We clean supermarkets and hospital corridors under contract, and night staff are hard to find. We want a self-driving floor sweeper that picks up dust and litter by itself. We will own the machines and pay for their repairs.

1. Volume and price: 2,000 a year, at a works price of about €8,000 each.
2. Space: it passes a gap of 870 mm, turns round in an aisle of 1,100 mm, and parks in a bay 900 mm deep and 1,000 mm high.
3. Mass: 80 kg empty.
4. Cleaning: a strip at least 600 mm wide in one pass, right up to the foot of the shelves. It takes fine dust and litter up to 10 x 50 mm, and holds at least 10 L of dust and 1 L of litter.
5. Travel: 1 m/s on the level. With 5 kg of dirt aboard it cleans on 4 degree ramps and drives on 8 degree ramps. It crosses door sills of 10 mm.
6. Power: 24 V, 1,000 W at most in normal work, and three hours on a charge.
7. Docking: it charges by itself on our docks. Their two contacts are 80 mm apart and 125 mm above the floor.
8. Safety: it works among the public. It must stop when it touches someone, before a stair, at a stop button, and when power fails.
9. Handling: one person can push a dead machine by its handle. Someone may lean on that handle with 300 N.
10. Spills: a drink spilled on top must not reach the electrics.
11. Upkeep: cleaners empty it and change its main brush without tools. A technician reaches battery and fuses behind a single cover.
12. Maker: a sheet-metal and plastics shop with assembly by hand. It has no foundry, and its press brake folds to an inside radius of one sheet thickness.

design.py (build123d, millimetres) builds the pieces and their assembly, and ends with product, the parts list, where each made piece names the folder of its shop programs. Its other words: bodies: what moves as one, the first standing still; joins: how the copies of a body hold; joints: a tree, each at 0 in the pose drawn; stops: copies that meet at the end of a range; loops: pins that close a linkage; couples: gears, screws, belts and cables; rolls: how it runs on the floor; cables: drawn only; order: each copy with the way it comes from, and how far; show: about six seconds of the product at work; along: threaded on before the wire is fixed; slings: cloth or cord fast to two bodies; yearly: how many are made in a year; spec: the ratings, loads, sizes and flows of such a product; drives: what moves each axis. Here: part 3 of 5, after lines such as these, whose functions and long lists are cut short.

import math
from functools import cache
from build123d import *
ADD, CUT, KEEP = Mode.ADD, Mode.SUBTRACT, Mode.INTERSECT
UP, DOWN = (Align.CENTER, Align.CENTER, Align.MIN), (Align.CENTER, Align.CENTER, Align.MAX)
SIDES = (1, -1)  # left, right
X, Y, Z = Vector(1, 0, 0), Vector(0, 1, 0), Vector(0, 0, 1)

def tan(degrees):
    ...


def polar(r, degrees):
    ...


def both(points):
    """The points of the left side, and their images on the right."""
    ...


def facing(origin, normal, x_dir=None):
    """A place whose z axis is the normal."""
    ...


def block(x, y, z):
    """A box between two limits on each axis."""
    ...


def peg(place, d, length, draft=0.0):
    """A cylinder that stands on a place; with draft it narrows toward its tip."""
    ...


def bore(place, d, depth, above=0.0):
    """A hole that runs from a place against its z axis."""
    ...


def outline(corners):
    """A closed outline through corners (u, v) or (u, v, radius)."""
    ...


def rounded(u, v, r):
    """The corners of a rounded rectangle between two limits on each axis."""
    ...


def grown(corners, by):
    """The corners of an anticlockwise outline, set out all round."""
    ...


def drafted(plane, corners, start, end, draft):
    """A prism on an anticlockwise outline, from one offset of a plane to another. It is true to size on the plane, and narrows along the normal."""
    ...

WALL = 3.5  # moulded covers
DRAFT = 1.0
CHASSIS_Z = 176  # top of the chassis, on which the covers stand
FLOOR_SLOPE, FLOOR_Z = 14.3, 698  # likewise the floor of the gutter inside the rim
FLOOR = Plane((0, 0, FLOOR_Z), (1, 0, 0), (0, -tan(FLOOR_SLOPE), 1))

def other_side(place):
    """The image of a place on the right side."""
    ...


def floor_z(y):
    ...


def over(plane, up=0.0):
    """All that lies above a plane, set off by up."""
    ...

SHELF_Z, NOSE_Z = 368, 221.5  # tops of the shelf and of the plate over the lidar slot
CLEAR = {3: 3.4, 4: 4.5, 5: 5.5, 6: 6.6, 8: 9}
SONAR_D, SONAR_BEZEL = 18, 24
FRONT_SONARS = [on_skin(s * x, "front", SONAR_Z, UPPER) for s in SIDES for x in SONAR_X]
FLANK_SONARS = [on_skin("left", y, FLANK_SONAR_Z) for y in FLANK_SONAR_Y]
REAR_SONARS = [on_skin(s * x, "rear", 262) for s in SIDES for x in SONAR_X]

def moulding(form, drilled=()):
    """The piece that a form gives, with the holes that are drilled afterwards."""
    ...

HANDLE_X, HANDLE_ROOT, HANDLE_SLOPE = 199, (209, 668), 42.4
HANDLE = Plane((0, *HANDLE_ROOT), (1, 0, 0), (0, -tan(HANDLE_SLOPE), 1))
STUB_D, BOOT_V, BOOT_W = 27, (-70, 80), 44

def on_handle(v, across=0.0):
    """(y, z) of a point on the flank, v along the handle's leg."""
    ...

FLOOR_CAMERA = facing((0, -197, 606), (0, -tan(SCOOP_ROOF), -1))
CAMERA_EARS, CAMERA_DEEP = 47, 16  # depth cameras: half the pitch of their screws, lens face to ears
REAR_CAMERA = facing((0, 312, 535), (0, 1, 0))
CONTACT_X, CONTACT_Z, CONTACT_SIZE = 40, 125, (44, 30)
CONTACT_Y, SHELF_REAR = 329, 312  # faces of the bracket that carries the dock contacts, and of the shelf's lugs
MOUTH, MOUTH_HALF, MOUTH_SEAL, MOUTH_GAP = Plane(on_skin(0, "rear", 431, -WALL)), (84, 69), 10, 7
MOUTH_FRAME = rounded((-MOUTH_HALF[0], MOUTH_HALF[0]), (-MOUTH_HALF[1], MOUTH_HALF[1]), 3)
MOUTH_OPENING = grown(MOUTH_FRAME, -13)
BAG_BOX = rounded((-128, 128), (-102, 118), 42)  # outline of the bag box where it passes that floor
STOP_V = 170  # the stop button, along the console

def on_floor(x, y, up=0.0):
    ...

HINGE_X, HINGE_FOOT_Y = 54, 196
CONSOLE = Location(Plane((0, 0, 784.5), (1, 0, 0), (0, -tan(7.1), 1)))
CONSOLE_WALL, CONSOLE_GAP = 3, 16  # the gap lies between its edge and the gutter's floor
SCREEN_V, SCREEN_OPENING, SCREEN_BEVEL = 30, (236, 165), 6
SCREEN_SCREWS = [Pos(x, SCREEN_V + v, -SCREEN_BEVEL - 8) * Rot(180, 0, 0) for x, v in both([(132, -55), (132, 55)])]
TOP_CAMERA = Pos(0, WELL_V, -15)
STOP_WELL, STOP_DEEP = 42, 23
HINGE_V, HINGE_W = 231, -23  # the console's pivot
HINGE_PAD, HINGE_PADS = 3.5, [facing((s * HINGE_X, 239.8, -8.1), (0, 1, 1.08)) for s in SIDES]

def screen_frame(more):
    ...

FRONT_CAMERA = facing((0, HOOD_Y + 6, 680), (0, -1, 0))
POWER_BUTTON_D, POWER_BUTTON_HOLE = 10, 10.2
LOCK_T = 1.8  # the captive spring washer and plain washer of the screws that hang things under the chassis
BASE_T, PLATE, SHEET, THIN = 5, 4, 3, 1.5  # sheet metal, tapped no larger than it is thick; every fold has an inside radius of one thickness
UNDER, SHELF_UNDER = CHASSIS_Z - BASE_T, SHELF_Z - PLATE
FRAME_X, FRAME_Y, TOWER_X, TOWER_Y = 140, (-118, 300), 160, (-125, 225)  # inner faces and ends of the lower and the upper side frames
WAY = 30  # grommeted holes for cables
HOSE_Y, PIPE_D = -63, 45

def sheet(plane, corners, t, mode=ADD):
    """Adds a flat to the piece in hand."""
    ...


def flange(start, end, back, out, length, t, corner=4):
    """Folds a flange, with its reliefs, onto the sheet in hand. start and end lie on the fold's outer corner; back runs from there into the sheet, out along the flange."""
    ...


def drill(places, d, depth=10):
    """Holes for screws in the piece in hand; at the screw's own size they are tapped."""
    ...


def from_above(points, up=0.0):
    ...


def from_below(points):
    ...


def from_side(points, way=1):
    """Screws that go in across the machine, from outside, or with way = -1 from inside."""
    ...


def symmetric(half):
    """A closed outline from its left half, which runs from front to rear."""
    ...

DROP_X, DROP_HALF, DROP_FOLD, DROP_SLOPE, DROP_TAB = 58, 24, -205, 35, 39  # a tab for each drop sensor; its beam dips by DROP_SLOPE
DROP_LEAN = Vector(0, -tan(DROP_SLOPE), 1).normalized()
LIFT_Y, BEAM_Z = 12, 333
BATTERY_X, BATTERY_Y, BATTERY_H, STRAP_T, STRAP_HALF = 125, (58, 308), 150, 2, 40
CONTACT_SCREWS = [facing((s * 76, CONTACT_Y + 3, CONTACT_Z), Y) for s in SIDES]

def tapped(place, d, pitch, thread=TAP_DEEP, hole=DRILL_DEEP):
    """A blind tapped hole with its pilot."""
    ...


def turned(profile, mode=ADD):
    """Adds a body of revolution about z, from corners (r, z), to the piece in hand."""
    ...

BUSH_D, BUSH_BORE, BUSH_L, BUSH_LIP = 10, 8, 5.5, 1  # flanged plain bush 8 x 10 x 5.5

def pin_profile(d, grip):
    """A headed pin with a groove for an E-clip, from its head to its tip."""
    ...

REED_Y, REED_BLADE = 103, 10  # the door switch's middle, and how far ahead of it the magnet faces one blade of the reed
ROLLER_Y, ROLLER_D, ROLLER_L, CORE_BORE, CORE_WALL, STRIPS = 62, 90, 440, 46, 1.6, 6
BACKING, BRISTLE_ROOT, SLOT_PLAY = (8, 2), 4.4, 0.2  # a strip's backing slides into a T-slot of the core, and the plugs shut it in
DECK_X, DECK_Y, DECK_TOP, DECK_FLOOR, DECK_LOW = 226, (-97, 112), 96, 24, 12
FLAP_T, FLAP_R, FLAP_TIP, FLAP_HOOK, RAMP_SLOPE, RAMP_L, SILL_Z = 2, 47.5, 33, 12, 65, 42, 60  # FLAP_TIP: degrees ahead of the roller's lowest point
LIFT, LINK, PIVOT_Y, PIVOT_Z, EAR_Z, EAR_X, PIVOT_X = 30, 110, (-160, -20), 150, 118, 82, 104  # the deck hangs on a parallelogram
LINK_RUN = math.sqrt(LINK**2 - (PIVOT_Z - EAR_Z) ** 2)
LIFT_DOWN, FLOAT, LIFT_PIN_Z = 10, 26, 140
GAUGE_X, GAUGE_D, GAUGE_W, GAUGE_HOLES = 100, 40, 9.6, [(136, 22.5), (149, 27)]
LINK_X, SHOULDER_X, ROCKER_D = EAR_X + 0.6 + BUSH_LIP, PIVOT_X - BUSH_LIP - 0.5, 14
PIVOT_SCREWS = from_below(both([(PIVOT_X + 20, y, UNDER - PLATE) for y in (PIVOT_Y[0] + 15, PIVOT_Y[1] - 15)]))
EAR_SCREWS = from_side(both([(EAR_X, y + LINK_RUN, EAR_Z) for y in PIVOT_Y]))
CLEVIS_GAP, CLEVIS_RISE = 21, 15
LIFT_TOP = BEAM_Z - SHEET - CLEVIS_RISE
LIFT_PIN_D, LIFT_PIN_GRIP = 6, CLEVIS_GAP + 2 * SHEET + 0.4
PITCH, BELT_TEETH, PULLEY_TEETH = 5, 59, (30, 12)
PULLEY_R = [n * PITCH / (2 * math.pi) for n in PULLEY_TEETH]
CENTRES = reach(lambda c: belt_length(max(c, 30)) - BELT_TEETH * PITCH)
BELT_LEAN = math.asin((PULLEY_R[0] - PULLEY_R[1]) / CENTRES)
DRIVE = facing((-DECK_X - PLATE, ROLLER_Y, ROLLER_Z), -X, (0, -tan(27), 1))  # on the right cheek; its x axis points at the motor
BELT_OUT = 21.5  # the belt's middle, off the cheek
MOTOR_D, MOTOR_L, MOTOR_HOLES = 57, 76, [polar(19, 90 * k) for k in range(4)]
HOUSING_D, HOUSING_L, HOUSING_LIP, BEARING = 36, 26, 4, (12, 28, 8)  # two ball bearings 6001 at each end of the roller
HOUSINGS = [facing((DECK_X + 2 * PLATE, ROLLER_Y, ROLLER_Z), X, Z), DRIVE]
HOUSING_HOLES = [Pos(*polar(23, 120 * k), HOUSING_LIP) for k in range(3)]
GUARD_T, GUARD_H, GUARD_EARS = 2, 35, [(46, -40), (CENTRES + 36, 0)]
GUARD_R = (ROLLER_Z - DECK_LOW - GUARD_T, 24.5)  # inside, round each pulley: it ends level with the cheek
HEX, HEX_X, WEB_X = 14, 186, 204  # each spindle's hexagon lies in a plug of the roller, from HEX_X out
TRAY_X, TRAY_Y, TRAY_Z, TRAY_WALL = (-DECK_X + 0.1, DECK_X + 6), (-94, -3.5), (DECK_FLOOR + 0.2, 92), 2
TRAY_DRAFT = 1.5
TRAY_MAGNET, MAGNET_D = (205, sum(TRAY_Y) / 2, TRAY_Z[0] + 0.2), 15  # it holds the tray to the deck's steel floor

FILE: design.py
def make_deck_saddle():
    with BuildPart() as saddle:
        sheet(Plane.XY.offset(DECK_TOP), rounded((-EAR_X, EAR_X), (DECK_Y[0] + 6, DECK_Y[1] - 6), 3), PLATE)
        for screw in EAR_SCREWS:
            x, y, _ = screw.position
            flange((x, y - 12, DECK_TOP), (x, y + 12, DECK_TOP), X * (-x / EAR_X), Z, EAR_Z + 11 - DECK_TOP, PLATE, 10)
        drill(EAR_SCREWS, 6.1)
        drill([Pos(0, HOSE_Y, DECK_TOP + PLATE)], PIPE_D + 0.3)
    return saddle.part


def make_gauge_bracket():
    """It is welded over the hood's rear corner."""
    rear, (y, z) = DECK_Y[1], GAUGE_HOLES[1]
    with BuildPart() as bracket:
        sheet(Plane.YZ.offset(GAUGE_X), [(rear - 40, DECK_TOP), (rear - 5, DECK_TOP), (rear - 5, DECK_TOP + 1.5), (rear + 1.5, DECK_TOP + 1.5, 1), (rear + 1.5, DECK_TOP - 5), (rear, DECK_TOP - 5), (rear, 30), (rear + 14, DECK_LOW + 1, 6),
                                         (y + 10, DECK_LOW + 1, 8), (y + 10, z + 10, 10), (rear + 10, DECK_TOP + 10, 8), (rear - 40, DECK_TOP + 10, 4)], PLATE)
        drill(from_side([(GAUGE_X + PLATE, *hole) for hole in GAUGE_HOLES]), 6.1)
    return bracket.part


def make_gauge_wheel():
    with BuildPart() as wheel:
        turned([(4.05, 0.2), (GAUGE_D / 2, 0.2, 2.5), (GAUGE_D / 2, GAUGE_W + 0.2, 2.5), (4.05, GAUGE_W + 0.2)])
    return wheel.part


SPIGOT_L, FILL_TUBE, LEAD_IN = 38, (332, 625), 0.8


def pipe(d, wall, length):
    with BuildPart() as tube:
        Cylinder(d / 2, length, align=UP)
        Hole(d / 2 - wall)
    return tube.part


def air_pipe(length, led_in):
    """A metal tube with a lead-in on the ends named: 0 the lower, -1 the upper."""
    with BuildPart() as tube:
        add(pipe(PIPE_D, THIN, length))
        chamfer([tube.faces().sort_by(Axis.Z)[k].outer_wire().edge() for k in led_in], LEAD_IN)
    return tube.part


def make_spigot():
    return air_pipe(SPIGOT_L, (-1,))


def make_clevis():
    half = CLEVIS_GAP / 2 + SHEET
    with BuildPart() as clevis:
        sheet(Plane.XY, rounded((-half, half), (-11, 11), 0), SHEET)
        for s in SIDES:
            flange((s * half, -11, 0), (s * half, 11, 0), X * -s, Z, CLEVIS_RISE + 9, SHEET, 9)
        drill([facing((half, 0, CLEVIS_RISE), X)], 6.2, 2 * half + 1)
    return clevis.part

def make_lift_lug():
    """Two stand on the deck's saddle; the lift pin rides in their slots."""
    rise = LIFT_PIN_Z - DECK_TOP - PLATE
    with BuildPart() as lug:
        with BuildSketch(Plane.YZ):
            add(outline([(-11, 0), (11, 0), (11, rise + 9, 9), (-11, rise + 9, 9)]))
            with Locations((0, rise - FLOAT / 2)):
                SlotOverall(FLOAT + LIFT_PIN_D, LIFT_PIN_D + 0.3, rotation=90, mode=CUT)
        extrude(amount=SHEET)
    return lug.part


def make_lift_pin():
    with BuildPart() as pin:
        turned(pin_profile(LIFT_PIN_D, LIFT_PIN_GRIP))
    return pin.part


def make_pivot_hanger():
    ends = (PIVOT_Y[0] - 14, PIVOT_Y[1] + 14)
    with BuildPart() as hanger:
        sheet(Plane.YZ.offset(PIVOT_X), [(ends[0], PIVOT_Z - 12, 10), (ends[1], PIVOT_Z - 12, 10), (ends[1], UNDER), (ends[0], UNDER)], PLATE)
        flange(*((PIVOT_X, y, UNDER) for y in ends), -Z, X, 30, PLATE)
        drill(from_side([(PIVOT_X + PLATE, y, PIVOT_Z) for y in PIVOT_Y]), BUSH_D)
        drill(PIVOT_SCREWS, CLEAR[4])
    return hanger.part


ROCKER_END = PIVOT_X + PLATE + 2
ROCKER_HALF = [(0, ROCKER_END), (BUSH_BORE / 2 - 0.53, ROCKER_END), (BUSH_BORE / 2 - 0.03, ROCKER_END - 0.5), (BUSH_BORE / 2 - 0.03, SHOULDER_X), (ROCKER_D / 2 - 0.5, SHOULDER_X), (ROCKER_D / 2, SHOULDER_X - 0.5)]


def make_rocker_shaft():
    with BuildPart() as shaft:
        turned([*ROCKER_HALF, *((r, -z) for r, z in ROCKER_HALF[::-1])])
    return shaft.part


def make_rocker_link():
    with BuildPart() as link:
        with BuildSketch():
            SlotCenterPoint((LINK / 2, 0), (0, 0), 25)
            Circle(ROCKER_D / 2 + 0.1, mode=CUT)
            with Locations((LINK, 0)):
                Circle(BUSH_D / 2, mode=CUT)
            with Locations(((LIFT_Y - PIVOT_Y[1]) * LINK / LINK_RUN, 0)):
                Circle(6, mode=CUT)  # the lift pin goes in through here
        extrude(amount=PLATE)
    return link.part


def eye(z, way):
    """An end of the actuator, 20 thick, with its pin hole along x."""
    with BuildPart() as end:
        Cylinder(10, 20, rotation=(0, 90, 0))
        add(peg(facing((0, 0, 0), Z * way), 20, 14))
        Cylinder(3.1, 30, rotation=(0, 90, 0), mode=CUT)
    return Pos(0, 0, z) * end.part


def make_actuator():
    """It hangs from its upper pin, with its motor beside the tube."""
    with BuildPart() as actuator:
        with BuildSketch(Plane.XY.offset(-12)):
            SlotCenterPoint((19, 0), (0, 0), 44)
        extrude(amount=-30)
        add([eye(0, -1), bore(Pos(0, 0, -42), 33, 88), bore(Pos(38, 0, -42), 38, 58)])
        add(bore(facing((0, 0, -130), -Z), 20.1, 80), mode=CUT)
    return actuator.part


def make_actuator_rod():
    with BuildPart() as rod:
        add([eye(LIFT_PIN_Z - LIFT_TOP, 1), peg(Pos(0, 0, LIFT_PIN_Z - LIFT_TOP + 14), 20, 76)])
    return rod.part


SEAT_R, SEAT_PLAY = (BEARING[1] - 0.02) / 2, 0.3  # N7; a sleeve spaces the inner rings, and the outer bearing stays clear of its shoulder
HOUSING_PROFILE = [(BEARING[1] / 2 + 0.4, HOUSING_LIP), (27.5, HOUSING_LIP), (28, HOUSING_LIP - 0.5), (28, 0), (HOUSING_D / 2, 0), (HOUSING_D / 2, HOUSING_LIP - HOUSING_L + 0.5), (HOUSING_D / 2 - 0.5, HOUSING_LIP - HOUSING_L),
                   (BEARING[1] / 2 + 0.4, HOUSING_LIP - HOUSING_L), (SEAT_R, HOUSING_LIP - HOUSING_L + 0.4), (SEAT_R, HOUSING_LIP - HOUSING_L + BEARING[2]), (12, HOUSING_LIP - HOUSING_L + BEARING[2]),
                   (12, HOUSING_LIP - BEARING[2] - SEAT_PLAY), (SEAT_R, HOUSING_LIP - BEARING[2] - SEAT_PLAY), (SEAT_R, HOUSING_LIP - 0.4)]
BEARINGS = [housing * Pos(0, 0, z) for housing in HOUSINGS for z in (HOUSING_LIP - HOUSING_L, HOUSING_LIP - BEARING[2])]
CIRCLIP_Z = HOUSING_LIP + 0.3


def make_bearing_housing():
    with BuildPart() as housing:
        turned(HOUSING_PROFILE)
        drill(HOUSING_HOLES, CLEAR[4], HOUSING_LIP)
    return housing.part


def make_bearing_spacer():
    return pipe(16, 1.9, HOUSING_L - 2 * BEARING[2])


def spindle_profile(driven):
    """From the hexagon's end, along z as in its housing: a journal for both bearings, a circlip's groove, and on the driven one the pulley's seat."""
    start, shoulder, r = HEX_X - abs(HOUSINGS[driven].position.X), HOUSING_LIP - HOUSING_L, BEARING[0] / 2
    end, corner = BELT_OUT + 7.5 if driven else CIRCLIP_Z + 3.5, HEX / 2 / math.cos(math.pi / 6) + 0.02
    return [(0, start), (corner - 2, start), (corner, start + 2), (corner, shoulder), (r, shoulder), (r, CIRCLIP_Z), (5.75, CIRCLIP_Z), (5.75, CIRCLIP_Z + 1.1), (r, CIRCLIP_Z + 1.1), (r, end - 0.5), (r - 0.5, end), (0, end)]


def spindle(driven):
    with BuildPart() as shaft:
        with BuildSketch():
            RegularPolygon(HEX / 2, 6, major_radius=False)
        extrude(amount=60, both=True)
        turned(spindle_profile(driven), KEEP)
    return shaft.part


def make_idler_spindle():
    return spindle(0)


def make_drive_spindle():
    return spindle(1)


SLOT_FLOOR = CORE_BORE / 2 + CORE_WALL + SLOT_PLAY


def core_section():
    """An extruded tube with a T-slot for each strip."""
    half, mouth, roof = BACKING[0] / 2 + SLOT_PLAY, BRISTLE_ROOT / 2 + 2 * SLOT_PLAY, SLOT_FLOOR + BACKING[1] + 2 * SLOT_PLAY
    rail = [(half + CORE_WALL, SLOT_FLOOR - 2.2, 0), (half + CORE_WALL, roof + CORE_WALL, 1), (mouth, roof + CORE_WALL, 0.5), (mouth, roof, 0.4), (half, roof, 0.4), (half, SLOT_FLOOR, 0.4)]
    with BuildSketch() as section:
        Circle(CORE_BORE / 2 + CORE_WALL)
        with PolarLocations(0, STRIPS):
            add(outline([(v, u, r) for u, v, r in symmetric(rail)]))
        Circle(CORE_BORE / 2, mode=CUT)
    return section.sketch


def make_roller_core():
    with BuildPart() as core:
        extrude(core_section(), amount=ROLLER_L - 4, dir=Z)
    return core.part


@cache
def form_roller_plug():
    """Along z from the roller's middle: a hair guard round the bearing housing, and the socket for a spindle."""
    end, r = ROLLER_L / 2, CORE_BORE / 2 - 0.03
    with BuildPart() as skin:
        turned([(0, HEX_X - 3), (10.2, HEX_X - 3), (10.5, WEB_X - 2.5), (r - 0.15, WEB_X - 2.5), (r, end - 2), (30, end - 2), (30, end), (0, end)])
    with BuildPart() as room:
        turned([(0, WEB_X), (r - 3, WEB_X), (r - 2.7, end + 1), (0, end + 1)])
        with BuildSketch(Plane.XY.offset(HEX_X - 0.5)):
            RegularPolygon(HEX / 2 - 0.04, 6, major_radius=False)
        extrude(amount=WEB_X - HEX_X + 1, taper=-0.5)
    return skin.part, room.part, None


def make_roller_plug():
    return moulding(form_roller_plug())


def make_bristle_strip():
    """A row of nylon bristles, welded into a flat backing; the bristles are drawn as one solid."""
    foot, root = SLOT_FLOOR + 0.05, SLOT_FLOOR + 0.05 + BACKING[1]
    half = [(BACKING[0] / 2, foot, 0.4), (BACKING[0] / 2, root, 0.4), (BRISTLE_ROOT / 2, root, 0), (BRISTLE_ROOT / 2, root + 2, 0), (5, ROLLER_D / 2 + 1, 0)]
    with BuildPart() as strip:
        with BuildSketch():
            add(outline([(v, u, r) for u, v, r in symmetric(half)]))
            Circle(ROLLER_D / 2 - 0.1, mode=KEEP)
        extrude(amount=ROLLER_L - 4.4)
    return strip.part


PULLEY_HUB, PULLEY_BORE, PULLEY_SCREW, PULLEY_HUB_L = (34, 16), (12, 8), (5, 4), 7


def pulley(k):
    """About the belt's middle, with its hub toward -z."""
    tip, foot = PULLEY_R[k] - 0.5, -7.5 - PULLEY_HUB_L
    with BuildPart() as wheel:
        with BuildSketch():
            Circle(tip)
            with PolarLocations(tip, PULLEY_TEETH[k]):
                Polygon((0.3, 1.75), (-1.7, 0.95), (-1.7, -0.95), (0.3, -1.75), align=None, mode=CUT)
        extrude(amount=6, both=True)
        with Locations((0, 0, 6.75), (0, 0, -6.75)):
            Cylinder(tip + 3, 1.5)
        add(peg(Pos(0, 0, foot), PULLEY_HUB[k], PULLEY_HUB_L))
        Hole(PULLEY_BORE[k] / 2)
        add(peg(facing((0, 0, foot + PULLEY_HUB_L / 2), X), PULLEY_SCREW[k], 20), mode=CUT)
    return wheel.part


def make_roller_pulley():
    return pulley(0)


def make_motor_pulley():
    return pulley(1)


def on_belt(s, out):
    """The point that lies s along the belt, clockwise from the top of the roller's pulley, and out from the pitch line."""
    run, wrap = CENTRES * math.cos(BELT_LEAN), PULLEY_R[1] * (math.pi - 2 * BELT_LEAN)
    small, large = min(max(s - run, 0), wrap), max(s - 2 * run - wrap, 0)
    angle, k = math.pi / 2 - BELT_LEAN - small / PULLEY_R[1] - large / PULLEY_R[0], int(run <= s < 2 * run + wrap)
    ahead = s if s < run else max(s - run - wrap, 0) * k
    return k * CENTRES + (PULLEY_R[k] + out) * math.cos(angle) + ahead * math.sin(angle), (PULLEY_R[k] + out) * math.sin(angle) - ahead * math.cos(angle)


def groove_turn(k):
    """How far a pulley is turned for its grooves to take the belt's teeth."""
    u, v = on_belt((BELT_TEETH - 1.5 if k == 0 else CENTRES // PITCH + 2.5) * PITCH, 0)
    return math.degrees(math.atan2(v, u - k * CENTRES))


PULLEYS = [DRIVE * Pos(k * CENTRES, 0, BELT_OUT) * Rot(0, 0, groove_turn(k)) for k in range(2)]
SET_SCREWS = [PULLEYS[k] * facing((PULLEY_BORE[k] / 2 + length, 0, -7.5 - PULLEY_HUB_L / 2), X) for k, length in enumerate((10, 4))]


def belt_outline(out, radii=PULLEY_R):
    """The outline round both pulleys, out from two radii."""
    (r0, r1), lean = (r + out for r in radii), math.degrees(math.acos((radii[0] - radii[1]) / CENTRES))
    a, b = Vector(*polar(r0, lean)), Vector(*polar(r1, lean)) + X * CENTRES
    c, d = Vector(b.X, -b.Y), Vector(a.X, -a.Y)
    return Wire([Edge.make_line(a, b), Edge.make_three_point_arc(b, X * (CENTRES + r1), c), Edge.make_line(c, d), Edge.make_three_point_arc(d, X * -r0, a)])


def make_belt():
    tooth = [(-1.3, -0.42), (-0.85, -1.6), (0.85, -1.6), (1.3, -0.42)]
    inside = Wire.make_polygon([on_belt((k + 0.5) * PITCH + s, out) for k in range(BELT_TEETH) for s, out in tooth])
    with BuildPart() as belt:
        extrude(Face(belt_outline(0.5), [inside]), amount=5, both=True)
    return belt.part


@cache
def form_belt_guard():
    body = lambda out, top: Solid.make_loft([Pos(0, 0, z) * belt_outline(out - z * tan(2), GUARD_R) for z in (0, top)], ruled=True)
    with BuildPart() as skin:
        add(body(GUARD_T, GUARD_H))
        with BuildSketch():
            for u, v in GUARD_EARS:
                SlotCenterPoint((u - 8 * (v == 0), v + 8 * (v != 0)), (u, v), 14)
        extrude(amount=SHEET)
    return skin.part, Pos(0, 0, -0.1) * body(0, GUARD_H - GUARD_T), None


def make_belt_guard():
    return moulding(form_belt_guard(), [bore(Pos(u, v, SHEET), CLEAR[4], 4, 1) for u, v in GUARD_EARS])


def make_roller_motor():
    with BuildPart() as motor:
        r = MOTOR_D / 2
        turned([(4.1, 2), (11, 2), (11, 0), (r, 0, 1), (r, -12), (r - 0.5, -12), (r - 0.5, 14 - MOTOR_L), (r, 14 - MOTOR_L), (r, -MOTOR_L, 2), (0, -MOTOR_L), (0, 4 - MOTOR_L), (4.1, 4 - MOTOR_L)])
        turned([(4, -14), (14.5, -14), (14.5, 16 - MOTOR_L), (4, 16 - MOTOR_L)], CUT)
        drill([Pos(u, v) for u, v in MOTOR_HOLES], 4, 8)
    return motor.part


def make_roller_rotor():
    with BuildPart() as rotor:
        end = PLATE + BELT_OUT + 7.5
        turned([(0, end), (3.5, end), (4, end - 0.5), (4, -14.2), (14, -14.2), (14, 16.2 - MOTOR_L), (4, 16.2 - MOTOR_L), (4, 4.5 - MOTOR_L), (0, 4.5 - MOTOR_L)])
    return rotor.part


@cache
def form_litter_tray():
    """The litter tray: its rear wall ends just under the ramp's crest, and it holds 1.3 litres up to there."""
    rim, plan, deep = Plane((0, 0, TRAY_Z[1]), X, -Z), rounded(TRAY_X, (-TRAY_Y[1], -TRAY_Y[0]), 6), TRAY_Z[1] - TRAY_Z[0]
    middle = -sum(TRAY_Y) / 2
    with BuildPart() as skin:
        add(drafted(rim, plan, 0, deep, TRAY_DRAFT))
        sheet(rim, rounded((TRAY_X[1] - 5, TRAY_X[1] + 21), (middle - 33, middle + 33), 8), SHEET)  # the pull
        add(peg(Pos(TRAY_MAGNET) * Pos(0, 0, -1), MAGNET_D + 0.2, 4), mode=CUT)
    with BuildPart() as room:
        add(drafted(rim, grown(plan, -TRAY_WALL), -1, deep - TRAY_WALL, TRAY_DRAFT))
        add(peg(Pos(TRAY_MAGNET), MAGNET_D + 4.5, 5, 3), mode=CUT)
    with BuildPart() as region:
        add(block((-300, 300), (-150, 50), (0, 120)))
        add(drafted(Plane.XZ.offset(-TRAY_Y[1]), [(-214, SILL_Z, 8), (214, SILL_Z, 8), (218, 110), (-218, 110)], -3, 8, 0), mode=CUT)
        sheet(rim.offset(-1), rounded((TRAY_X[1] + 1, TRAY_X[1] + 15), (middle - 25, middle + 25), 6), 5, CUT)
    return skin.part, room.part, region.part


def make_litter_tray():
    return moulding(form_litter_tray())


# ---------------------------------------------------------------- air path: deck, hose, fill tube, elbow, bag, grille, filter, plenum, fan, silencer, louvres
# Box, lid and plenum bear the fan's full 24 kPa when the hose is blocked.
GASKET, GASKET_GAP, STOP_D = 3, 2, 8  # foam gaskets are squeezed until the moulded stops round the screws seat
BOX_WALL, BOX_Z, BOX_RISE = 4, SHELF_Z + GASKET_GAP, 8  # BOX_RISE: the bag box's edge over the gutter's floor
FILTER, FILTER_H = rounded((-100, 100), (-4, 96), 3), 30
FILTER_WINDOW = rounded((-85, 85), (10, 82), 10)
BAND_H, BAND_PROUD, BAND_LEAD = 7, 1.8, 3  # a band of 4.5 mm foam is let into the filter's foot
BOX_SCREWS = from_above(both([(95, -68, BOX_Z + BOX_WALL), (112, 46, BOX_Z + BOX_WALL)]))
BOX_STOPS = [*(tuple(p.position)[:2] for p in BOX_SCREWS), (0, -15)]
PLENUM, PLENUM_LIP, PLENUM_DEEP, PLENUM_WALL = rounded((-91, 91), (4, 240), 20), 19, 26, 3.5
PLENUM_Z = SHELF_UNDER - GASKET_GAP
PLENUM_SCREWS = from_below(both([(101, y, PLENUM_Z - BOX_WALL) for y in (14, 122, 230)]))
FAN_Y, FAN_D, FAN_H, FAN_INLET, RING_D, RING_T, RING_FITTED = 205, 130, 117, 56, 96, 6, 4
FAN = Pos(0, FAN_Y, SHELF_Z + RING_FITTED)
CAN_R, CAN_WALL, CAN_H, LINER_T = 76.5, 2.5, FAN_H + 2 * RING_FITTED, 6
CAN_SCREWS = from_above(both([(x, FAN_Y + dy, SHELF_Z + SHEET) for x, dy in ((66, -66), (87, 75))]))
DUCT_END = (MOUTH.origin - MOUTH.z_dir * MOUTH_GAP + MOUTH.y_dir * (MOUTH.origin.Z - SHELF_Z)).Y
CAN_WAY, CAN_WAY_D = Pos(52, 52, CAN_H + CAN_WALL), 16  # a grommet for the fan's leads
HOSE_Z, CUFF = (DECK_TOP + 12, SHELF_Z - 10), 26
LID_UNDER = BOX_RISE + GASKET_GAP  # the suction draws the lid down on its gasket; it is drawn so
LID, LID_SKIRT, LID_SEAL = rounded((-135.5, 135.5), (-110.5, 130.5), 48), 5, 16.5  # its skirt laps over the gutter's collar
# The bag stands on a grille and leans on ribs, so that air leaves all round it. It fills from the top, through an elbow that lifts off with it.
GRILLE_T, GRILLE_Z, GRILLE_X, RIB_H, RIB_TOP = 2, BOX_Z + BOX_WALL + FILTER_H + 8, 106, (5, 2), 650
ELBOW_R, ELBOW_CUFF, ELBOW_WALL, BAG_NOTCH = 30, 25, 3, (PIPE_D / 2 + 6, HOSE_Y + 38)
CUFF_BORE = 42.7  # the elbow's cuff stretches 5 % over the tube
BAG_INLET = facing((0, BAG_NOTCH[1], FILL_TUBE[1] + ELBOW_R), -Y)


def make_fill_tube():
    return air_pipe(FILL_TUBE[1] - FILL_TUBE[0], (0, -1))


def make_bag_elbow():
    """Along z from the fill tube's end; it bends toward +y."""
    r = PIPE_D / 2
    with BuildPart() as elbow:
        turned([(CUFF_BORE / 2, -ELBOW_CUFF), (r + ELBOW_WALL, -ELBOW_CUFF), (r + ELBOW_WALL, 0), (CUFF_BORE / 2, 0)])
        with BuildSketch() as section:
            Circle(r + ELBOW_WALL)
            Circle(r - THIN, mode=CUT)
        revolve(section.sketch, Axis((0, ELBOW_R, 0), -X), 90)
        extrude(Plane.XZ.offset(-ELBOW_R) * Pos(0, ELBOW_R) * section.sketch, amount=-26)
    return elbow.part


def make_bag_grille():
    ends = (-42, 68)
    with BuildPart() as grille:
        with BuildSketch(Plane.XY.offset(GRILLE_Z - GRILLE_T)):
            add(outline(symmetric([(BAG_NOTCH[0], BAG_NOTCH[1] - 8, 15), (BAG_NOTCH[0], -82, 4), (GRILLE_X, -82, 24), (GRILLE_X, 98, 24)])))
            with Locations((0, 36)), GridLocations(96, 16, 2, 7):
                SlotOverall(86, 9, mode=CUT)
            with Locations((0, -50)), GridLocations(128, 16, 2, 3):
                SlotOverall(52, 9, mode=CUT)
        extrude(amount=GRILLE_T)
        for s in SIDES:
            flange(*((s * GRILLE_X, y, GRILLE_Z) for y in ends), X * -s, -Z, GRILLE_Z - BOX_Z - BOX_WALL, GRILLE_T)
    return grille.part


def make_hose():
    (low, top), r, folds = HOSE_Z, PIPE_D / 2, 40
    inside = [(r + 3 * (k % 2), low + CUFF + (top - low - 2 * CUFF) * k / folds) for k in range(folds + 1)]
    with BuildPart() as hose:
        turned([*inside, *((u + 1.5, z) for u, z in inside[::-1])])
    return hose.part


def make_hose_cuff():
    return pipe(PIPE_D + 3, 1.5, CUFF)


def make_hose_clip():
    r = PIPE_D / 2 + 1.5
    with BuildPart() as clip:
        Cylinder(r + 0.7, 9)
        with Locations((0, -r - 4, 0)):
            Box(14, 8, 10)
            Cylinder(3.4, 24, rotation=(0, 90, 0))
        Hole(r)
    return clip.part


def box_plan(z, more=0.0):
    return grown(BAG_BOX, more - (FLOOR_Z - z) * tan(DRAFT))


def box_body(more, low):
    return drafted(Plane.XY.offset(FLOOR_Z), grown(BAG_BOX, more), low - FLOOR_Z, 52 - more, -DRAFT)


def box_ribs():
    """Ribs of a blunt V section, up the inside of the four walls."""
    (left, front, _), _, (_, rear, _), _ = BAG_BOX
    feet = [*(((-s * left, y), X * -s) for s in SIDES for y in range(-40, 61, 25)), *(((x, rear), -Y) for x in range(-75, 76, 30)), *(((s * x, front), Y) for s in SIDES for x in (45, 75))]
    ribs = []
    for at, way in feet:
        wires = []
        for z, high in zip((BOX_Z + 1, RIB_TOP), RIB_H):
            crest = Vector(*at, z) + way * (BOX_WALL + (FLOOR_Z - z) * tan(DRAFT) + high)
            wires.append(Plane(crest, way, Z) * outline([(0, -0.4), (0, 0.4), (-7, 2.9), (-7, -2.9)]).outer_wire())
        ribs.append(Solid.make_loft(wires, ruled=True))
    return ribs


@cache
def form_bag_box():
    floor = Plane.XY.offset(BOX_Z + BOX_WALL)
    with BuildPart() as skin:
        add(box_body(0, BOX_Z))
        add([peg(Pos(x, y, SHELF_Z), STOP_D, GASKET_GAP + 1) for x, y in BOX_STOPS])
    with BuildPart() as seat:  # a rib round the filter
        add(drafted(floor, grown(FILTER, 2.6), -1, 8, DRAFT))
        add(drafted(floor, grown(FILTER, 0.3), -2, 9, -DRAFT), mode=CUT)
    with BuildPart() as room:
        add(box_body(-BOX_WALL, floor.origin.Z))
        add([seat.part, *box_ribs()], mode=CUT)
    with BuildPart() as region:
        add(block((-200, 200), (-200, 200), (300, 800)))
        add(over(FLOOR, BOX_RISE), mode=CUT)
        sheet(floor.offset(-8), FILTER_WINDOW, 9, CUT)
        add([bore(Pos(0, HOSE_Y, floor.origin.Z), PIPE_D + 1.5, 8, 1), *(bore(p, CLEAR[4], 8, 1) for p in BOX_SCREWS)], mode=CUT)
    return skin.part, room.part, region.part


def make_bag_box():
    return moulding(form_bag_box())


def make_box_gasket():
    with BuildPart() as gasket:
        with BuildSketch():
            add(outline(box_plan(BOX_Z)))
            add(outline(FILTER_WINDOW), mode=CUT)
            with Locations((0, HOSE_Y)):
                Circle(PIPE_D / 2 + 0.5, mode=CUT)
            with Locations(*BOX_STOPS):
                Circle(STOP_D / 2 + 0.5, mode=CUT)
        extrude(amount=GASKET)
    return gasket.part


@cache
def form_bag_lid():
    with BuildPart() as skin:
        add(drafted(Plane.XY.offset(LID_UNDER), grown(LID, 3), -LID_SKIRT, BOX_WALL, 2))
        add(drafted(Plane.XY.offset(LID_UNDER + BOX_WALL), rounded((-45, 45), (8, 11), 1.4), -1, 13, 1.5))  # a fin to lift it by
    return skin.part, drafted(Plane.XY.offset(LID_UNDER), LID, -LID_SKIRT - 1, 0, 2), None


def make_bag_lid():
    return moulding(form_bag_lid())


def make_lid_gasket():
    with BuildPart() as gasket:
        with BuildSketch():
            add(outline(grown(LID, -0.5)))
            add(outline(grown(LID, -LID_SEAL)), mode=CUT)
        extrude(amount=GASKET)
    return gasket.part


def make_filter():
    """A pleated cassette in a frame. The foam band round its foot is squeezed in the bag box's rib, which seals and holds it."""
    with BuildPart() as cassette:
        sheet(Plane.XY, FILTER, FILTER_H)
        for z, proud in ((0, 0), (BAND_LEAD, BAND_PROUD), (BAND_H, BAND_PROUD)):
            with BuildSketch(Plane.XY.offset(z)):
                add(outline(grown(FILTER, proud)))
        loft(ruled=True)
        sheet(Plane.XY, grown(FILTER, -12), FILTER_H, CUT)
        folds = [(-90 + 5 * k, 3 + 24 * (k % 2)) for k in range(37)]
        sheet(Plane.XZ.offset(-FILTER[2][1] + 6), [*folds, *((x, z + 2.5) for x, z in folds[::-1])], 88)
    return cassette.part


def make_dust_bag():
    """It is folded round the fill tube. A flap shuts its collar when the elbow is drawn out."""
    half, back = BAG_NOTCH
    body = lambda wall: drafted(Plane.XY.offset(GRILLE_Z), box_plan(GRILLE_Z, -BOX_WALL - RIB_H[0] - wall), wall, 340, -1.6 * DRAFT) - over(FLOOR, 4 - wall) - block((-half - wall, half + wall), (-150, back + wall), (400, 760))
    with BuildPart() as bag:
        add(body(0))
        add(body(1.5), mode=CUT)
        add(bore(BAG_INLET, 2 * half - 1, 4, 3))
        add(bore(BAG_INLET, PIPE_D + 2 * ELBOW_WALL - 0.5, 5, 4), mode=CUT)
    return bag.part


@cache
def form_plenum():
    rim, plan = Plane((0, 0, PLENUM_Z), X, -Z), [(x, -y, r) for x, y, r in PLENUM[::-1]]
    with BuildPart() as skin:
        add(drafted(rim, grown(plan, PLENUM_WALL), 0, PLENUM_DEEP, 3))
        sheet(rim, grown(plan, PLENUM_LIP), BOX_WALL)
    with BuildPart() as room:
        add(drafted(rim, plan, -1, PLENUM_DEEP - PLENUM_WALL, 3))
        add([bore(p, CLEAR[4], 8, 1) for p in PLENUM_SCREWS])
    return skin.part, room.part, None


PLENUM_STOPS = [peg(Pos(p.position.X, p.position.Y, PLENUM_Z), STOP_D, GASKET_GAP) - bore(p, CLEAR[4], 8) for p in PLENUM_SCREWS]


def make_plenum():
    with BuildPart() as plenum:
        add(moulding(form_plenum()))
        add(PLENUM_STOPS)
    return plenum.part


def make_plenum_gasket():
    with BuildPart() as gasket:
        with BuildSketch():
            add(outline(grown(PLENUM, PLENUM_LIP)))
            add(outline(grown(PLENUM, 0.5)), mode=CUT)
            with Locations(*(tuple(p.position)[:2] for p in PLENUM_SCREWS)):
                Circle(STOP_D / 2 + 0.5, mode=CUT)
        extrude(amount=GASKET)
    return gasket.part


def make_fan():
    """Air comes in from below, passes the impeller and the motor, and leaves by the windows."""
    r = FAN_D / 2
    with BuildPart() as fan:
        turned([(FAN_INLET / 2 - 2, 0), (r, 0, 6), (r, 44, 4), (50, 48), (50, FAN_H, 3), (0, FAN_H), (0, FAN_H - 14), (4.1, FAN_H - 14), (4.1, FAN_H - 22), (13, FAN_H - 22), (13, 52), (4.1, 52), (4.1, 42), (30, 42), (30, FAN_H - 22),
                (47, FAN_H - 22), (47, 45), (r - 2, 41), (r - 2, 2, 4), (FAN_INLET / 2 - 2, 2)])
        with Locations((0, 0, 74)), PolarLocations(48, 6):
            Box(10, 30, 30, mode=CUT)
    return fan.part


def make_impeller():
    with BuildPart() as impeller:
        turned([(0, 24), (56, 24), (56, 26), (8, 26), (8, 41.8), (4, 41.8), (4, 52.2), (12.5, 52.2), (12.5, FAN_H - 22.2), (4, FAN_H - 22.2), (4, FAN_H - 14.5), (0, FAN_H - 14.5)])
        with Locations((0, 0, 14)), PolarLocations(40, 9):
            Box(34, 1.2, 20, rotation=(0, 0, 48))
    return impeller.part


def make_fan_ring():
    return pipe(RING_D, (RING_D - FAN_INLET) / 2, RING_T)


def can_plan(r, end):
    """Round in front of the fan, and straight on to the rear."""
    return [(-r, -r, r - 1), (r, -r, r - 1), (r, end), (-r, end)]


@cache
def form_fan_can():
    """It holds the fan, and is the duct that leads all its air to the louvres."""
    with BuildPart() as skin:
        add(drafted(Plane.XY, can_plan(CAN_R + CAN_WALL, 140), 0, CAN_H + CAN_WALL, DRAFT))
        fillet(skin.faces().sort_by(Axis.Z)[-1].edges().sort_by(Axis.Y)[:-1], 4)
        sheet(Plane.XY, symmetric([(82, -82, 24), (82, 45, 10), (94, 60, 10), (94, 90, 6)]), SHEET)
        add(Pos(0, -FAN_Y, -SHELF_Z) * over(MOUTH, -MOUTH_GAP), mode=CUT)
    with BuildPart() as room:
        add(drafted(Plane.XY, can_plan(CAN_R, 150), -1, CAN_H, DRAFT))
        fillet(room.faces().sort_by(Axis.Z)[-1].edges().sort_by(Axis.Y)[:-1], 1.5)
        add([bore(CAN_WAY, CAN_WAY_D, 4, 1), *(bore(Pos(p.position.X, p.position.Y - FAN_Y, SHEET), CLEAR[4], 4, 1) for p in CAN_SCREWS)])
    return skin.part, room.part, None


def make_fan_can():
    return moulding(form_fan_can())


def make_fan_liner():
    with BuildPart() as liner:
        add(drafted(Plane.XY, can_plan(CAN_R, 100), 55, 120, DRAFT))
        add(drafted(Plane.XY, can_plan(CAN_R - LINER_T, 110), 54, 121, DRAFT), mode=CUT)
    return liner.part


def make_duct_seal():
    with BuildPart() as seal:
        sheet(Plane.XY, MOUTH_FRAME, MOUTH_SEAL)
        sheet(Plane.XY, MOUTH_OPENING, MOUTH_SEAL, CUT)
    return seal.part


# ---------------------------------------------------------------- handle
HOOP_D, HOOP_WALL, HOOP_START, HOOP_BEND = 25, 1.5, 44, 87  # v of the hoop's ends, and of the middle of its half circle
STUB_V, STUB_BORE, FOOT_D, SADDLE_X = (-74, 80), 8, 22, 193
GRIP_D, GRIP_BORE, GRIP_START, GRIP_ARC, BUTTON_ARC = 29, HOOP_D - 0.6, 79, 21, 11
STUBS = [facing(HANDLE.from_local_coords((s * HANDLE_X, 0, 0)), HANDLE.y_dir, X * -s) for s in SIDES]  # z runs up the leg, x inward
HOOP_HOLES, STUB_HOLES = (58, 71), (-64, -35)
HOOP_SCREWS = [stub * facing((HOOP_D / 2, 0, v), X) for stub in STUBS for v in HOOP_HOLES]
# Each stub's foot lies in a saddle on the upper frame, up to its shoulder. Two screws draw it onto the saddle's lip; they point down and back, at the open rear panel
SADDLE_V, LIP_ANGLE, LIP_R, LIP_HALF = (STUB_HOLES[0] - 10, STUB_HOLES[1] + 10), 74, 20, 7
SADDLES = [STUBS[0], STUBS[1] * Pos(0, 0, sum(STUB_HOLES)) * Rot(180, 0, 0)]
LIP = Rot(0, 0, -LIP_ANGLE)
LIP_HOLES = [LIP * facing((LIP_R, 0, v), X) for v in STUB_HOLES]
STUB_SCREWS = [saddle * hole for saddle in SADDLES for hole in LIP_HOLES]
SADDLE_SCREWS = from_side(both([(TOWER_X, *on_handle(v)) for v in STUB_HOLES]), -1)
SADDLE_BACK, SADDLE_TAP = HANDLE_X - TOWER_X - SHEET, (15, 18)
SADDLE_SECTION = [(SADDLE_BACK, -16, 1), (SADDLE_BACK, 13, 1), (HANDLE_X - SADDLE_X, 13, 1), (HANDLE_X - SADDLE_X, 0),
                  *((*tuple((LIP * Pos(u, w)).position)[:2], r) for u, w, r in ((0, -LIP_HALF, 0), (LIP_R, -LIP_HALF, 1), (LIP_R, 22, 4)))]
BUTTON_WAY = facing((polar(HANDLE_X - HOOP_D / 2, BUTTON_ARC)[0], HOOP_BEND + polar(HANDLE_X - HOOP_D / 2, BUTTON_ARC)[1], 0), (*polar(-1, BUTTON_ARC), 0), Z)


def hoop_body(d, start, arc):
    """A rod along the handle's left leg from v = start, and round the bend by arc."""
    section = Plane((HANDLE_X, HOOP_BEND, 0), X, Y) * Face(Wire.make_circle(d / 2))
    return Solid.extrude(section, Y * (start - HOOP_BEND)) + Solid.revolve(section, arc, Axis((0, HOOP_BEND, 0), Z))


def make_handle_hoop():
    whole_hoop = lambda d: hoop_body(d, HOOP_START, 180) + peg(facing((-HANDLE_X, HOOP_START, 0), Y), d, HOOP_BEND - HOOP_START)
    with BuildPart() as hoop:
        add(whole_hoop(HOOP_D))
        add(whole_hoop(HOOP_D - 2 * HOOP_WALL), mode=CUT)
        drill(from_side(both([(HANDLE_X - HOOP_D / 2, v, 0) for v in HOOP_HOLES]), -1), CLEAR[4], 4)
        drill([BUTTON_WAY], 6, 4)
    return hoop.part


STUB_PROFILE = [(STUB_BORE / 2, STUB_V[0]), (FOOT_D / 2 - 1, STUB_V[0]), (FOOT_D / 2, STUB_V[0] + 1), (FOOT_D / 2, SADDLE_V[1]), (STUB_D / 2, SADDLE_V[1]), (STUB_D / 2, HOOP_START - 1), (STUB_D / 2 - 1, HOOP_START),
                (HOOP_D / 2 - HOOP_WALL - 0.15, HOOP_START), (HOOP_D / 2 - HOOP_WALL - 0.15, STUB_V[1] - 1), (HOOP_D / 2 - HOOP_WALL - 1.15, STUB_V[1]), (STUB_BORE / 2, STUB_V[1])]
STUB_TAPS = [Rot(0, 0, s * LIP_ANGLE) * facing((FOOT_D / 2, 0, v), X) for s in SIDES for v in STUB_HOLES]  # for either side


def make_handle_stub():
    with BuildPart() as stub:
        turned(STUB_PROFILE)
        drill(STUB_TAPS, 6, FOOT_D / 2 - 1)
        drill([facing((STUB_D / 2, 0, v), X) for v in HOOP_HOLES], 4, STUB_D / 2 - 1)
    return stub.part


def saddle_section():
    with BuildSketch() as section:
        add(outline(SADDLE_SECTION))
        Circle(FOOT_D / 2, mode=CUT)
    return section.sketch


def make_handle_saddle():
    """Between a stub and the upper frame."""
    with BuildPart() as saddle:
        extrude(Plane.XY.offset(SADDLE_V[0]) * saddle_section(), amount=SADDLE_V[1] - SADDLE_V[0], dir=Z)
        drill(LIP_HOLES, CLEAR[6])
        add([tapped(facing((SADDLE_BACK, 0, v), X), 6, 1, *SADDLE_TAP) for v in STUB_HOLES], mode=CUT)
    return saddle.part


def make_grip():
    with BuildPart() as grip:
        add(hoop_body(GRIP_D, GRIP_START, GRIP_ARC))
        add(hoop_body(GRIP_BORE, GRIP_START - 1, GRIP_ARC + 1), mode=CUT)
    return grip.part


def make_button_grip():
    """The left grip, with the thumb button that switches between pushing and driving."""
    with BuildPart() as grip:
        add(hoop_body(GRIP_D, GRIP_START, GRIP_ARC))
        add(drafted(Plane(BUTTON_WAY), rounded((-8, 8), (-16, 16), 6), -3, 8, 12))
        add(peg(BUTTON_WAY * Pos(0, 4, 7), 9, 3.5))
        add(hoop_body(GRIP_BORE, GRIP_START - 1, GRIP_ARC + 1), mode=CUT)
    return grip.part


# ---------------------------------------------------------------- console fittings
HINGE_AXIS = CONSOLE * Pos(0, HINGE_V, HINGE_W)
BUFFERS, BUFFER_D = [on_floor(x, y) for x, y in both([(128, -148)])], 12
STOP_BUTTON, STOP_TRAVEL = CONSOLE * Pos(0, STOP_V, -STOP_DEEP), 5
CAMERAS = [FRONT_CAMERA, FLOOR_CAMERA, REAR_CAMERA, CONSOLE * TOP_CAMERA]

def make_hinge_foot():
    """The fixed half of a torque hinge, built about x = 0: a neck that the console's skirt swings under."""
    _, y, z = HINGE_AXIS.position
    with BuildPart() as foot:
        sheet(Plane(on_floor(0, HINGE_FOOT_Y)), rounded((-19, 19), (-8, 8), 4), 3)
        sheet(Plane.YZ.offset(-6), [(HINGE_FOOT_Y - 6, floor_z(HINGE_FOOT_Y - 6) + 1), (HINGE_FOOT_Y + 3, floor_z(HINGE_FOOT_Y + 3) + 1), (HINGE_FOOT_Y + 3, z - 4, 5), (y, z - 4), (y, z + 4), (HINGE_FOOT_Y - 6, z + 4, 12)], 12)
        with Locations(Location((0, y, z), (0, 90, 0))):
            Cylinder(6, 12)
            Cylinder(2.5, 24)
        drill([on_floor(dx, HINGE_FOOT_Y, 3) for dx in (-13, 13)], CLEAR[4])
    return foot.part


def make_hinge_leaf():
    """Its moving half, in the console's coordinates."""
    pad, axis = Pos(-HINGE_X, 0, 0) * HINGE_PADS[0], Location((0, HINGE_V, HINGE_W), (0, 90, 0))
    with BuildPart() as leaf:
        sheet(Plane(pad).offset(-HINGE_PAD - 5), rounded((-12, 12), (-6, 6), 2), 5)
        for side in (6.1, -12):
            add(peg(axis * Pos(0, 0, side), 12, 5.9))
            add(drafted(Plane(pad), rounded((side, side + 5.9), (-3, 5), 0), -HINGE_PAD - 13, -HINGE_PAD - 4, 0))
        with Locations(axis):
            Cylinder(2.55, 30, mode=CUT)
            Cylinder(6.3, 12.2, mode=CUT)
        drill([pad * Pos(dx, 0, 0) for dx in (-7, 7)], 4, HINGE_PAD + 5)
    return leaf.part


def make_buffer():
    with BuildPart() as buffer:
        turned([(0, 0), (BUFFER_D / 2, 0), (BUFFER_D / 2 - 1, CONSOLE_GAP, 1), (0, CONSOLE_GAP)])
    return buffer.part


def make_screen():
    with BuildPart() as screen:
        sheet(Plane.XY.offset(-SCREEN_BEVEL - 14), [(u, v, 4) for u, v, _ in screen_frame(4)], 12.5)
        for screw in SCREEN_SCREWS:
            x, v, w = screw.position
            sheet(Plane.XY.offset(w), rounded((x * 0.9, x * 1.05) if x > 0 else (x * 1.05, x * 0.9), (v - 7, v + 7), 3), 2)
        drill(SCREEN_SCREWS, 3.8, 3)
    return screen.part


def make_screen_glass():
    with BuildPart() as glass:
        sheet(Plane.XY.offset(-SCREEN_BEVEL - 1.5), [(u, v, 3) for u, v, _ in screen_frame(3)], 1.3)
    return glass.part


def make_camera():
    """A depth camera: two imagers, a projector and a colour lens behind one window."""
    with BuildPart() as camera:
        with BuildSketch():
            SlotOverall(80, 24)
        extrude(amount=-CAMERA_DEEP)
        sheet(Plane.XY.offset(-CAMERA_DEEP - 2), rounded((-CAMERA_EARS - 5, CAMERA_EARS + 5), (-8, 8), 5), 2)
        with Locations((-21, 0), (-7, 0), (7, 0), (21, 0)):
            Hole(4.5, 0.8)
        drill([Pos(s * CAMERA_EARS, 0, -CAMERA_DEEP) for s in SIDES], CLEAR[3], 3)
    return camera.part


# emergency stop, for a hole of 22.3
def make_stop_body():
    with BuildPart() as body:
        turned([(0, -13), (11, -13), (11, 0), (14.75, 0), (14.75, 11, 1.2), (9.15, 11), (9.15, 10.2 - STOP_TRAVEL), (0, 10.2 - STOP_TRAVEL)])
    return body.part


def make_stop_head():
    with BuildPart() as head:
        turned([(0, 10.2), (9, 10.2), (9, 18), (15, 18), (15, 30, 2), (20, 32), (20, 39, 3), (0, 40)])
    return head.part


def make_stop_contacts():
    with BuildPart() as contacts:
        sheet(Plane.XY.offset(-19), rounded((-14.75, 14.75), (-14.75, 14.75), 2), 6)
        with Locations((-5, 0, -19), (5, 0, -19)):
            Box(9.7, 38, 28, align=DOWN)
    return contacts.part


def make_ring_nut():
    with BuildPart() as nut:
        Cylinder(14.5, 6, align=DOWN)
        with PolarLocations(14.5, 12):
            Cylinder(1.4, 14, mode=CUT)
        Hole(11)
    return nut.part


def make_main_switch():
    with BuildPart() as switch:
        turned([(0, -22), (9, -22), (9, -13), (11, -13), (11, 0), (14.5, 0), (14.5, 3, 1), (9, 3), (9, 5), (0, 5)])
        Box(4, 17, 14, align=UP)
    return switch.part


def make_charge_socket():
    with BuildPart() as socket:
        turned([(0, -22), (9, -22), (9, -13), (11, -13), (11, 0), (14.5, 0), (14.5, 3, 1), (10, 3), (10, 8), (8.5, 8), (8.5, -2), (0, -2)])
        with Locations((0, 0, -2)), PolarLocations(4.5, 3):
            Cylinder(1.5, 7, align=UP)
    return socket.part


def make_power_button():
    with BuildPart() as button:
        turned([(0, -10), (4, -10), (4, -7), (POWER_BUTTON_D / 2, -7), (POWER_BUTTON_D / 2, 0), (8, 0), (8, 4.5, 3.5), (0, 5.5)])
    return button.part


def make_sonar():
    """An ultrasonic transducer in its rubber sleeve, whose lip springs out behind the wall."""
    r = SONAR_D / 2 + 0.15
    with BuildPart() as sonar:
        turned([(0, -17), (r - 1.5, -17), (r - 0.5, -16), (r - 0.5, -WALL - 4), (r + 0.7, -WALL - 0.5), (r, -WALL - 0.5), (r, 0), (SONAR_BEZEL / 2, 0), (SONAR_BEZEL / 2, 3.5, 2), (8, 3.5), (8, 2.5), (7.3, 2.5), (7.3, 3.2), (0, 3.2)])
    return sonar.part


SONARS = FRONT_SONARS + FLANK_SONARS + [other_side(p) for p in FLANK_SONARS] + REAR_SONARS

# ---------------------------------------------------------------- electrics
# cased units: where each is screwed on, and its length, width and height
LEFT_WALL, RIGHT_WALL = (lambda y, z, s=s: facing((s * (FRAME_X + PLATE), y, z), X * s, Y * s) for s in SIDES)
UNITS = {
    "computer": ("mast", facing((0, TOWER_Y[0], 478), -Y), (170, 120, 50)),
    "wheel driver": ("right", RIGHT_WALL(195, 288), (150, 97, 31)),
    "roller driver": ("right", RIGHT_WALL(35, 268), (86, 61, 28)),
    "fuse": ("shelf", facing((126, 229, SHELF_Z), Z, Y), (50, 26, 30)),
    "contactor": ("shelf", facing((126, 152, SHELF_Z), Z, -Y), (52, 45, 58)),
    "fuse block": ("tower", facing((TOWER_X, 207, 510), -X, Z), (100, 32, 24)),
    "dock diode": ("left", LEFT_WALL(250, 285), (46, 26, 22)),
    "socket diode": ("left", LEFT_WALL(250, 325), (46, 26, 22)),
    "bus": ("left", LEFT_WALL(235, 222), (80, 36, 26)),
    "air switch": ("front", facing((-78, FRAME_Y[0], 290), -Y), (80, 40, 24)),
}
for side, s in zip(("left", "right"), SIDES):
    UNITS |= {
        f"drop sensor {side}": ("nose", facing(Vector(s * DROP_X, DROP_FOLD, NOSE_Z - SHEET) + DROP_LEAN * 28, (0, -1, -tan(DROP_SLOPE)), -X), (24, 20, 14)),
        f"flank sensor {side}": ("chassis", facing((s * 243, -96, UNDER), -Z, Y * s), (24, 20, 12)),
        f"rear sensor {side}": ("chassis", facing((s * 150, 306, UNDER), -Z, -X), (24, 20, 12)),
        f"door switch {side}": ("chassis", facing((s * 267, REED_Y, UNDER), -Z, Y * s), (20, 14, 12)),
    }
UNIT_EAR = 2


def unit_holes(size):
    return [Pos(s * (size[0] / 2 + 6), v, UNIT_EAR) for s in SIDES for v in ((-size[1] / 3, size[1] / 3) if size[1] > 90 else (0,))]


UNIT_SCREWS = {wall: [place * hole for on, place, size in UNITS.values() if on == wall for hole in unit_holes(size)] for wall, _, _ in UNITS.values()}


def cased(name, fins=0, sockets=(), studs=()):
    """A unit on a base with screw ears. Sockets face along -y at the given x; studs stand on top."""
    length, width, height = size = UNITS[name][2]
    with BuildPart() as unit:
        sheet(Plane.XY, rounded((-length / 2 - 12, length / 2 + 12), (-width / 2, width / 2), 3), UNIT_EAR)
        Box(length, width, height, align=UP)
        if fins:
            with Locations((0, 0, height)), GridLocations((length - 8) / fins, 0, fins, 1):
                Box((length - 8) / fins - 2.5, width, height / 4, align=DOWN, mode=CUT)
        if sockets:
            with Locations(*((x, -width / 2, height * 0.4) for x in sockets)):
                Box(14, 8, 9)
        if studs:
            with Locations(*((x, y, height) for x, y in studs)):
                Cylinder(3, 8, align=UP)
        drill(unit_holes(size), CLEAR[3 if UNITS[name][0] in ("mast", "front", "tower", "chassis", "nose") else 4], 3)
    return unit.part


def make_computer():
    with BuildPart() as computer:
        add(cased("computer", 18, range(-72, 73, 18)))
        add([peg(facing((s * 72, 59, 20), Y), 9, 55, 1) for s in SIDES])  # aerials for Wi-Fi and mobile data
    return computer.part


def make_wheel_driver():
    return cased("wheel driver", 14, (-56, -28, 0, 28, 56))


def make_roller_driver():
    return cased("roller driver", 8, (-26, 0, 26))


def make_fuse():
    return cased("fuse", studs=[(-15, 0), (15, 0)])


def make_diode():
    """It lets charge in and nothing out. The dock contacts and the socket each have one, so that the inlet not in use is dead."""
    return cased("dock diode", studs=[(-14, 0), (14, 0)])


FUSE_WAYS = dict(zip(("wheels", "fan", "roller", "motor rail", "logic", "charge"), range(-40, 41, 16)))


def make_fuse_block():
    """Six blade fuses on two feeds: the first four on the contactor, the last two on the main fuse."""
    with BuildPart() as fuses:
        add(cased("fuse block", sockets=FUSE_WAYS.values(), studs=[(-44, -8), (-44, 8)]))
        with Locations((8, 0, UNITS["fuse block"][2][2])), GridLocations(14, 0, len(FUSE_WAYS), 1):
            Box(5, 19, 7, align=UP)
    return fuses.part


def make_contactor():
    return cased("contactor", sockets=(0,), studs=[(-14, 0), (14, 0)])


def make_bus():
    return cased("bus", studs=[(x, y) for x in (-30, -10, 10, 30) for y in (-10, 10)])


def make_air_switch():
    return cased("air switch", sockets=range(-32, 33, 16))


def floor_sensor(name):
    with BuildPart() as sensor:
        add(cased(name, sockets=(0,)))
        add([bore(Pos(s * 5, 0, UNITS[name][2][2]), 7, 1) for s in SIDES], mode=CUT)  # its two lenses
    return sensor.part


def make_drop_sensor():
    return floor_sensor("drop sensor left")


def make_step_sensor():
    return floor_sensor("flank sensor left")


def make_door_switch():
    return cased("door switch left", sockets=(0,))


STANDOFF_D, STANDOFF_L, BOARD_T = 4.2, 10, 1.6
POWER_PLUGS = {"supply": (58, 18), "motor rail": (58, -4), "coil": (58, -26), "computer": (42, 41), "lidar": (20, 41), "lights": (-2, 41), "stop": (-24, 41), "key": (-44, 41),
               "left brush": (-44, -41), "right brush": (-22, -41), "lift": (8, -41), "link": (-80, 0), "left door": (-62, 41), "right door": (-75, 41), "left brake": (61, -41), "right brake": (76, -41),
               "edges": (57, 41), "charger": (69, 41)}
FLOOR_SENSORS = ["rear sensor right", "flank sensor right", "drop sensor right", "drop sensor left", "flank sensor left", "rear sensor left"]
CONTROL_PLUGS = {"link": (51, 0), "computer": (34, 36), "front sonars": (14, 36), "power button": (-3, 36), "handle button": (-17, 36), "air switch": (-36, 36), "left sonars": (38, -36),
                 "right sonars": (-51, 14), "can": (-51, -12), **{name: (13 * k - 43, -36) for k, name in enumerate(FLOOR_SENSORS)}}
POWER_BOARD_SIZE, CONTROL_BOARD_SIZE = (190, 100), (120, 90)
POWER_BOARD = LEFT_WALL(70, 245) * Pos(0, 0, STANDOFF_L - PLATE)
CONTROL_BOARD = facing((45, FRAME_Y[0], 290), -Y) * Pos(0, 0, STANDOFF_L - SHEET)


MIDDLE_POSTS = {POWER_BOARD_SIZE: [(-33, -45), (31, 45)]}  # take the push on the plugs along its long edges


def board_holes(size):
    corners = [(u * (size[0] / 2 - 5), v * (size[1] / 2 - 5)) for u in SIDES for v in SIDES]
    return [Pos(*at, BOARD_T) for at in corners + MIDDLE_POSTS.get(size, [])]


POWER_BOARD_SCREWS = [POWER_BOARD * hole for hole in board_holes(POWER_BOARD_SIZE)]
CONTROL_BOARD_SCREWS = [CONTROL_BOARD * hole for hole in board_holes(CONTROL_BOARD_SIZE)]
STANDOFFS = [screw * Pos(0, 0, -BOARD_T - STANDOFF_L) for screw in POWER_BOARD_SCREWS + CONTROL_BOARD_SCREWS]


def bare_board(size):
    with BuildPart() as board:
        Box(*size, BOARD_T, align=UP)
        drill(board_holes(size), 3.2, 2)
    return board.part


def make_power_board():
    return bare_board(POWER_BOARD_SIZE)


def make_control_board():
    return bare_board(CONTROL_BOARD_SIZE)


BATTERY_PLUG = (104, BATTERY_Y[1] + 16, 235)  # pulling it isolates the battery


def make_battery():
    with BuildPart() as battery:
        sheet(Plane.XY.offset(CHASSIS_Z), rounded((-BATTERY_X, BATTERY_X), BATTERY_Y, 8), BATTERY_H)
        chamfer(battery.edges().group_by(Axis.Z)[-1], 3)
        add(block((BATTERY_PLUG[0] - 15, BATTERY_PLUG[0] + 15), (BATTERY_Y[1] - 1, BATTERY_PLUG[1]), (BATTERY_PLUG[2] - 36, BATTERY_PLUG[2])))  # angled two-pole plug with data pins
    return battery.part


def make_contact_block():
    with BuildPart() as insulator:
        face = Plane((0, CONTACT_Y, CONTACT_Z), -X, Y)
        sheet(face, rounded((-84, 84), (-19, 19), 4), 3)
        for s in SIDES:
            sheet(face, rounded((s * CONTACT_X - 20, s * CONTACT_X + 20), (-13, 13), 3), 18)
        drill(CONTACT_SCREWS, CLEAR[4], 4)
    return insulator.part


def make_contact():
    with BuildPart() as contact:
        sheet(Plane((0, CONTACT_Y + 18, CONTACT_Z), -X, Y), rounded((-18, 18), (-11, 11), 3), 2)
    return contact.part


def make_grommet(t, hole=WAY):
    r = hole / 2
    with BuildPart() as grommet:
        turned([(0.8 * r, 2), (r + 3, 2, 1), (r + 3, 0), (r, 0), (r, -t), (r + 2, -t), (r + 1, -t - 2), (0.8 * r, -t - 2)])
    return grommet.part


# ---------------------------------------------------------------- standard parts
def headed(d, length, head, socket):
    """A screw: head is its outline (r, z) from the bearing face up."""
    with BuildPart() as screw:
        turned([(0, -length), (0.4 * d, -length), (d / 2, 0.1 * d - length), (d / 2, head[0][1]), *head, (0, head[-1][1])] if head[0][0] > d / 2 else [(0, -length), (d / 2, -length), *head, (0, head[-1][1])])
        if socket:
            with BuildSketch(Plane.XY.offset(head[-1][1])):
                RegularPolygon(socket / 2, 6, major_radius=False)
            extrude(amount=-0.35 * d, mode=CUT)
    return screw.part


def make_button_screw(d, length):
    across, high, key = {3: (5.7, 1.65, 2), 4: (7.6, 2.2, 2.5), 5: (9.5, 2.75, 3), 6: (10.5, 3.3, 4), 8: (14, 4.4, 5)}[d]
    return headed(d, length, [(across / 2, 0), (across / 2, 0.15 * high), (0.38 * across, 0.68 * high), (0.24 * across, high)], key)


def make_tapping_screw(d, length):
    across, high = {2.9: (5.5, 2.4), 3.5: (6.6, 2.9)}[d]
    return headed(d, length, [(across / 2, 0), (across / 2, 0.55 * high), (0.33 * across, high)], 0.6 * d)


def make_lock_screw():
    return headed(4, 10 - LOCK_T, [(4.5, 0), (4.5, 0.8), (3.8, 0.8), (3.8, LOCK_T + 0.3), (2.9, LOCK_T + 1.5), (1.8, LOCK_T + 2.2)], 2.5)
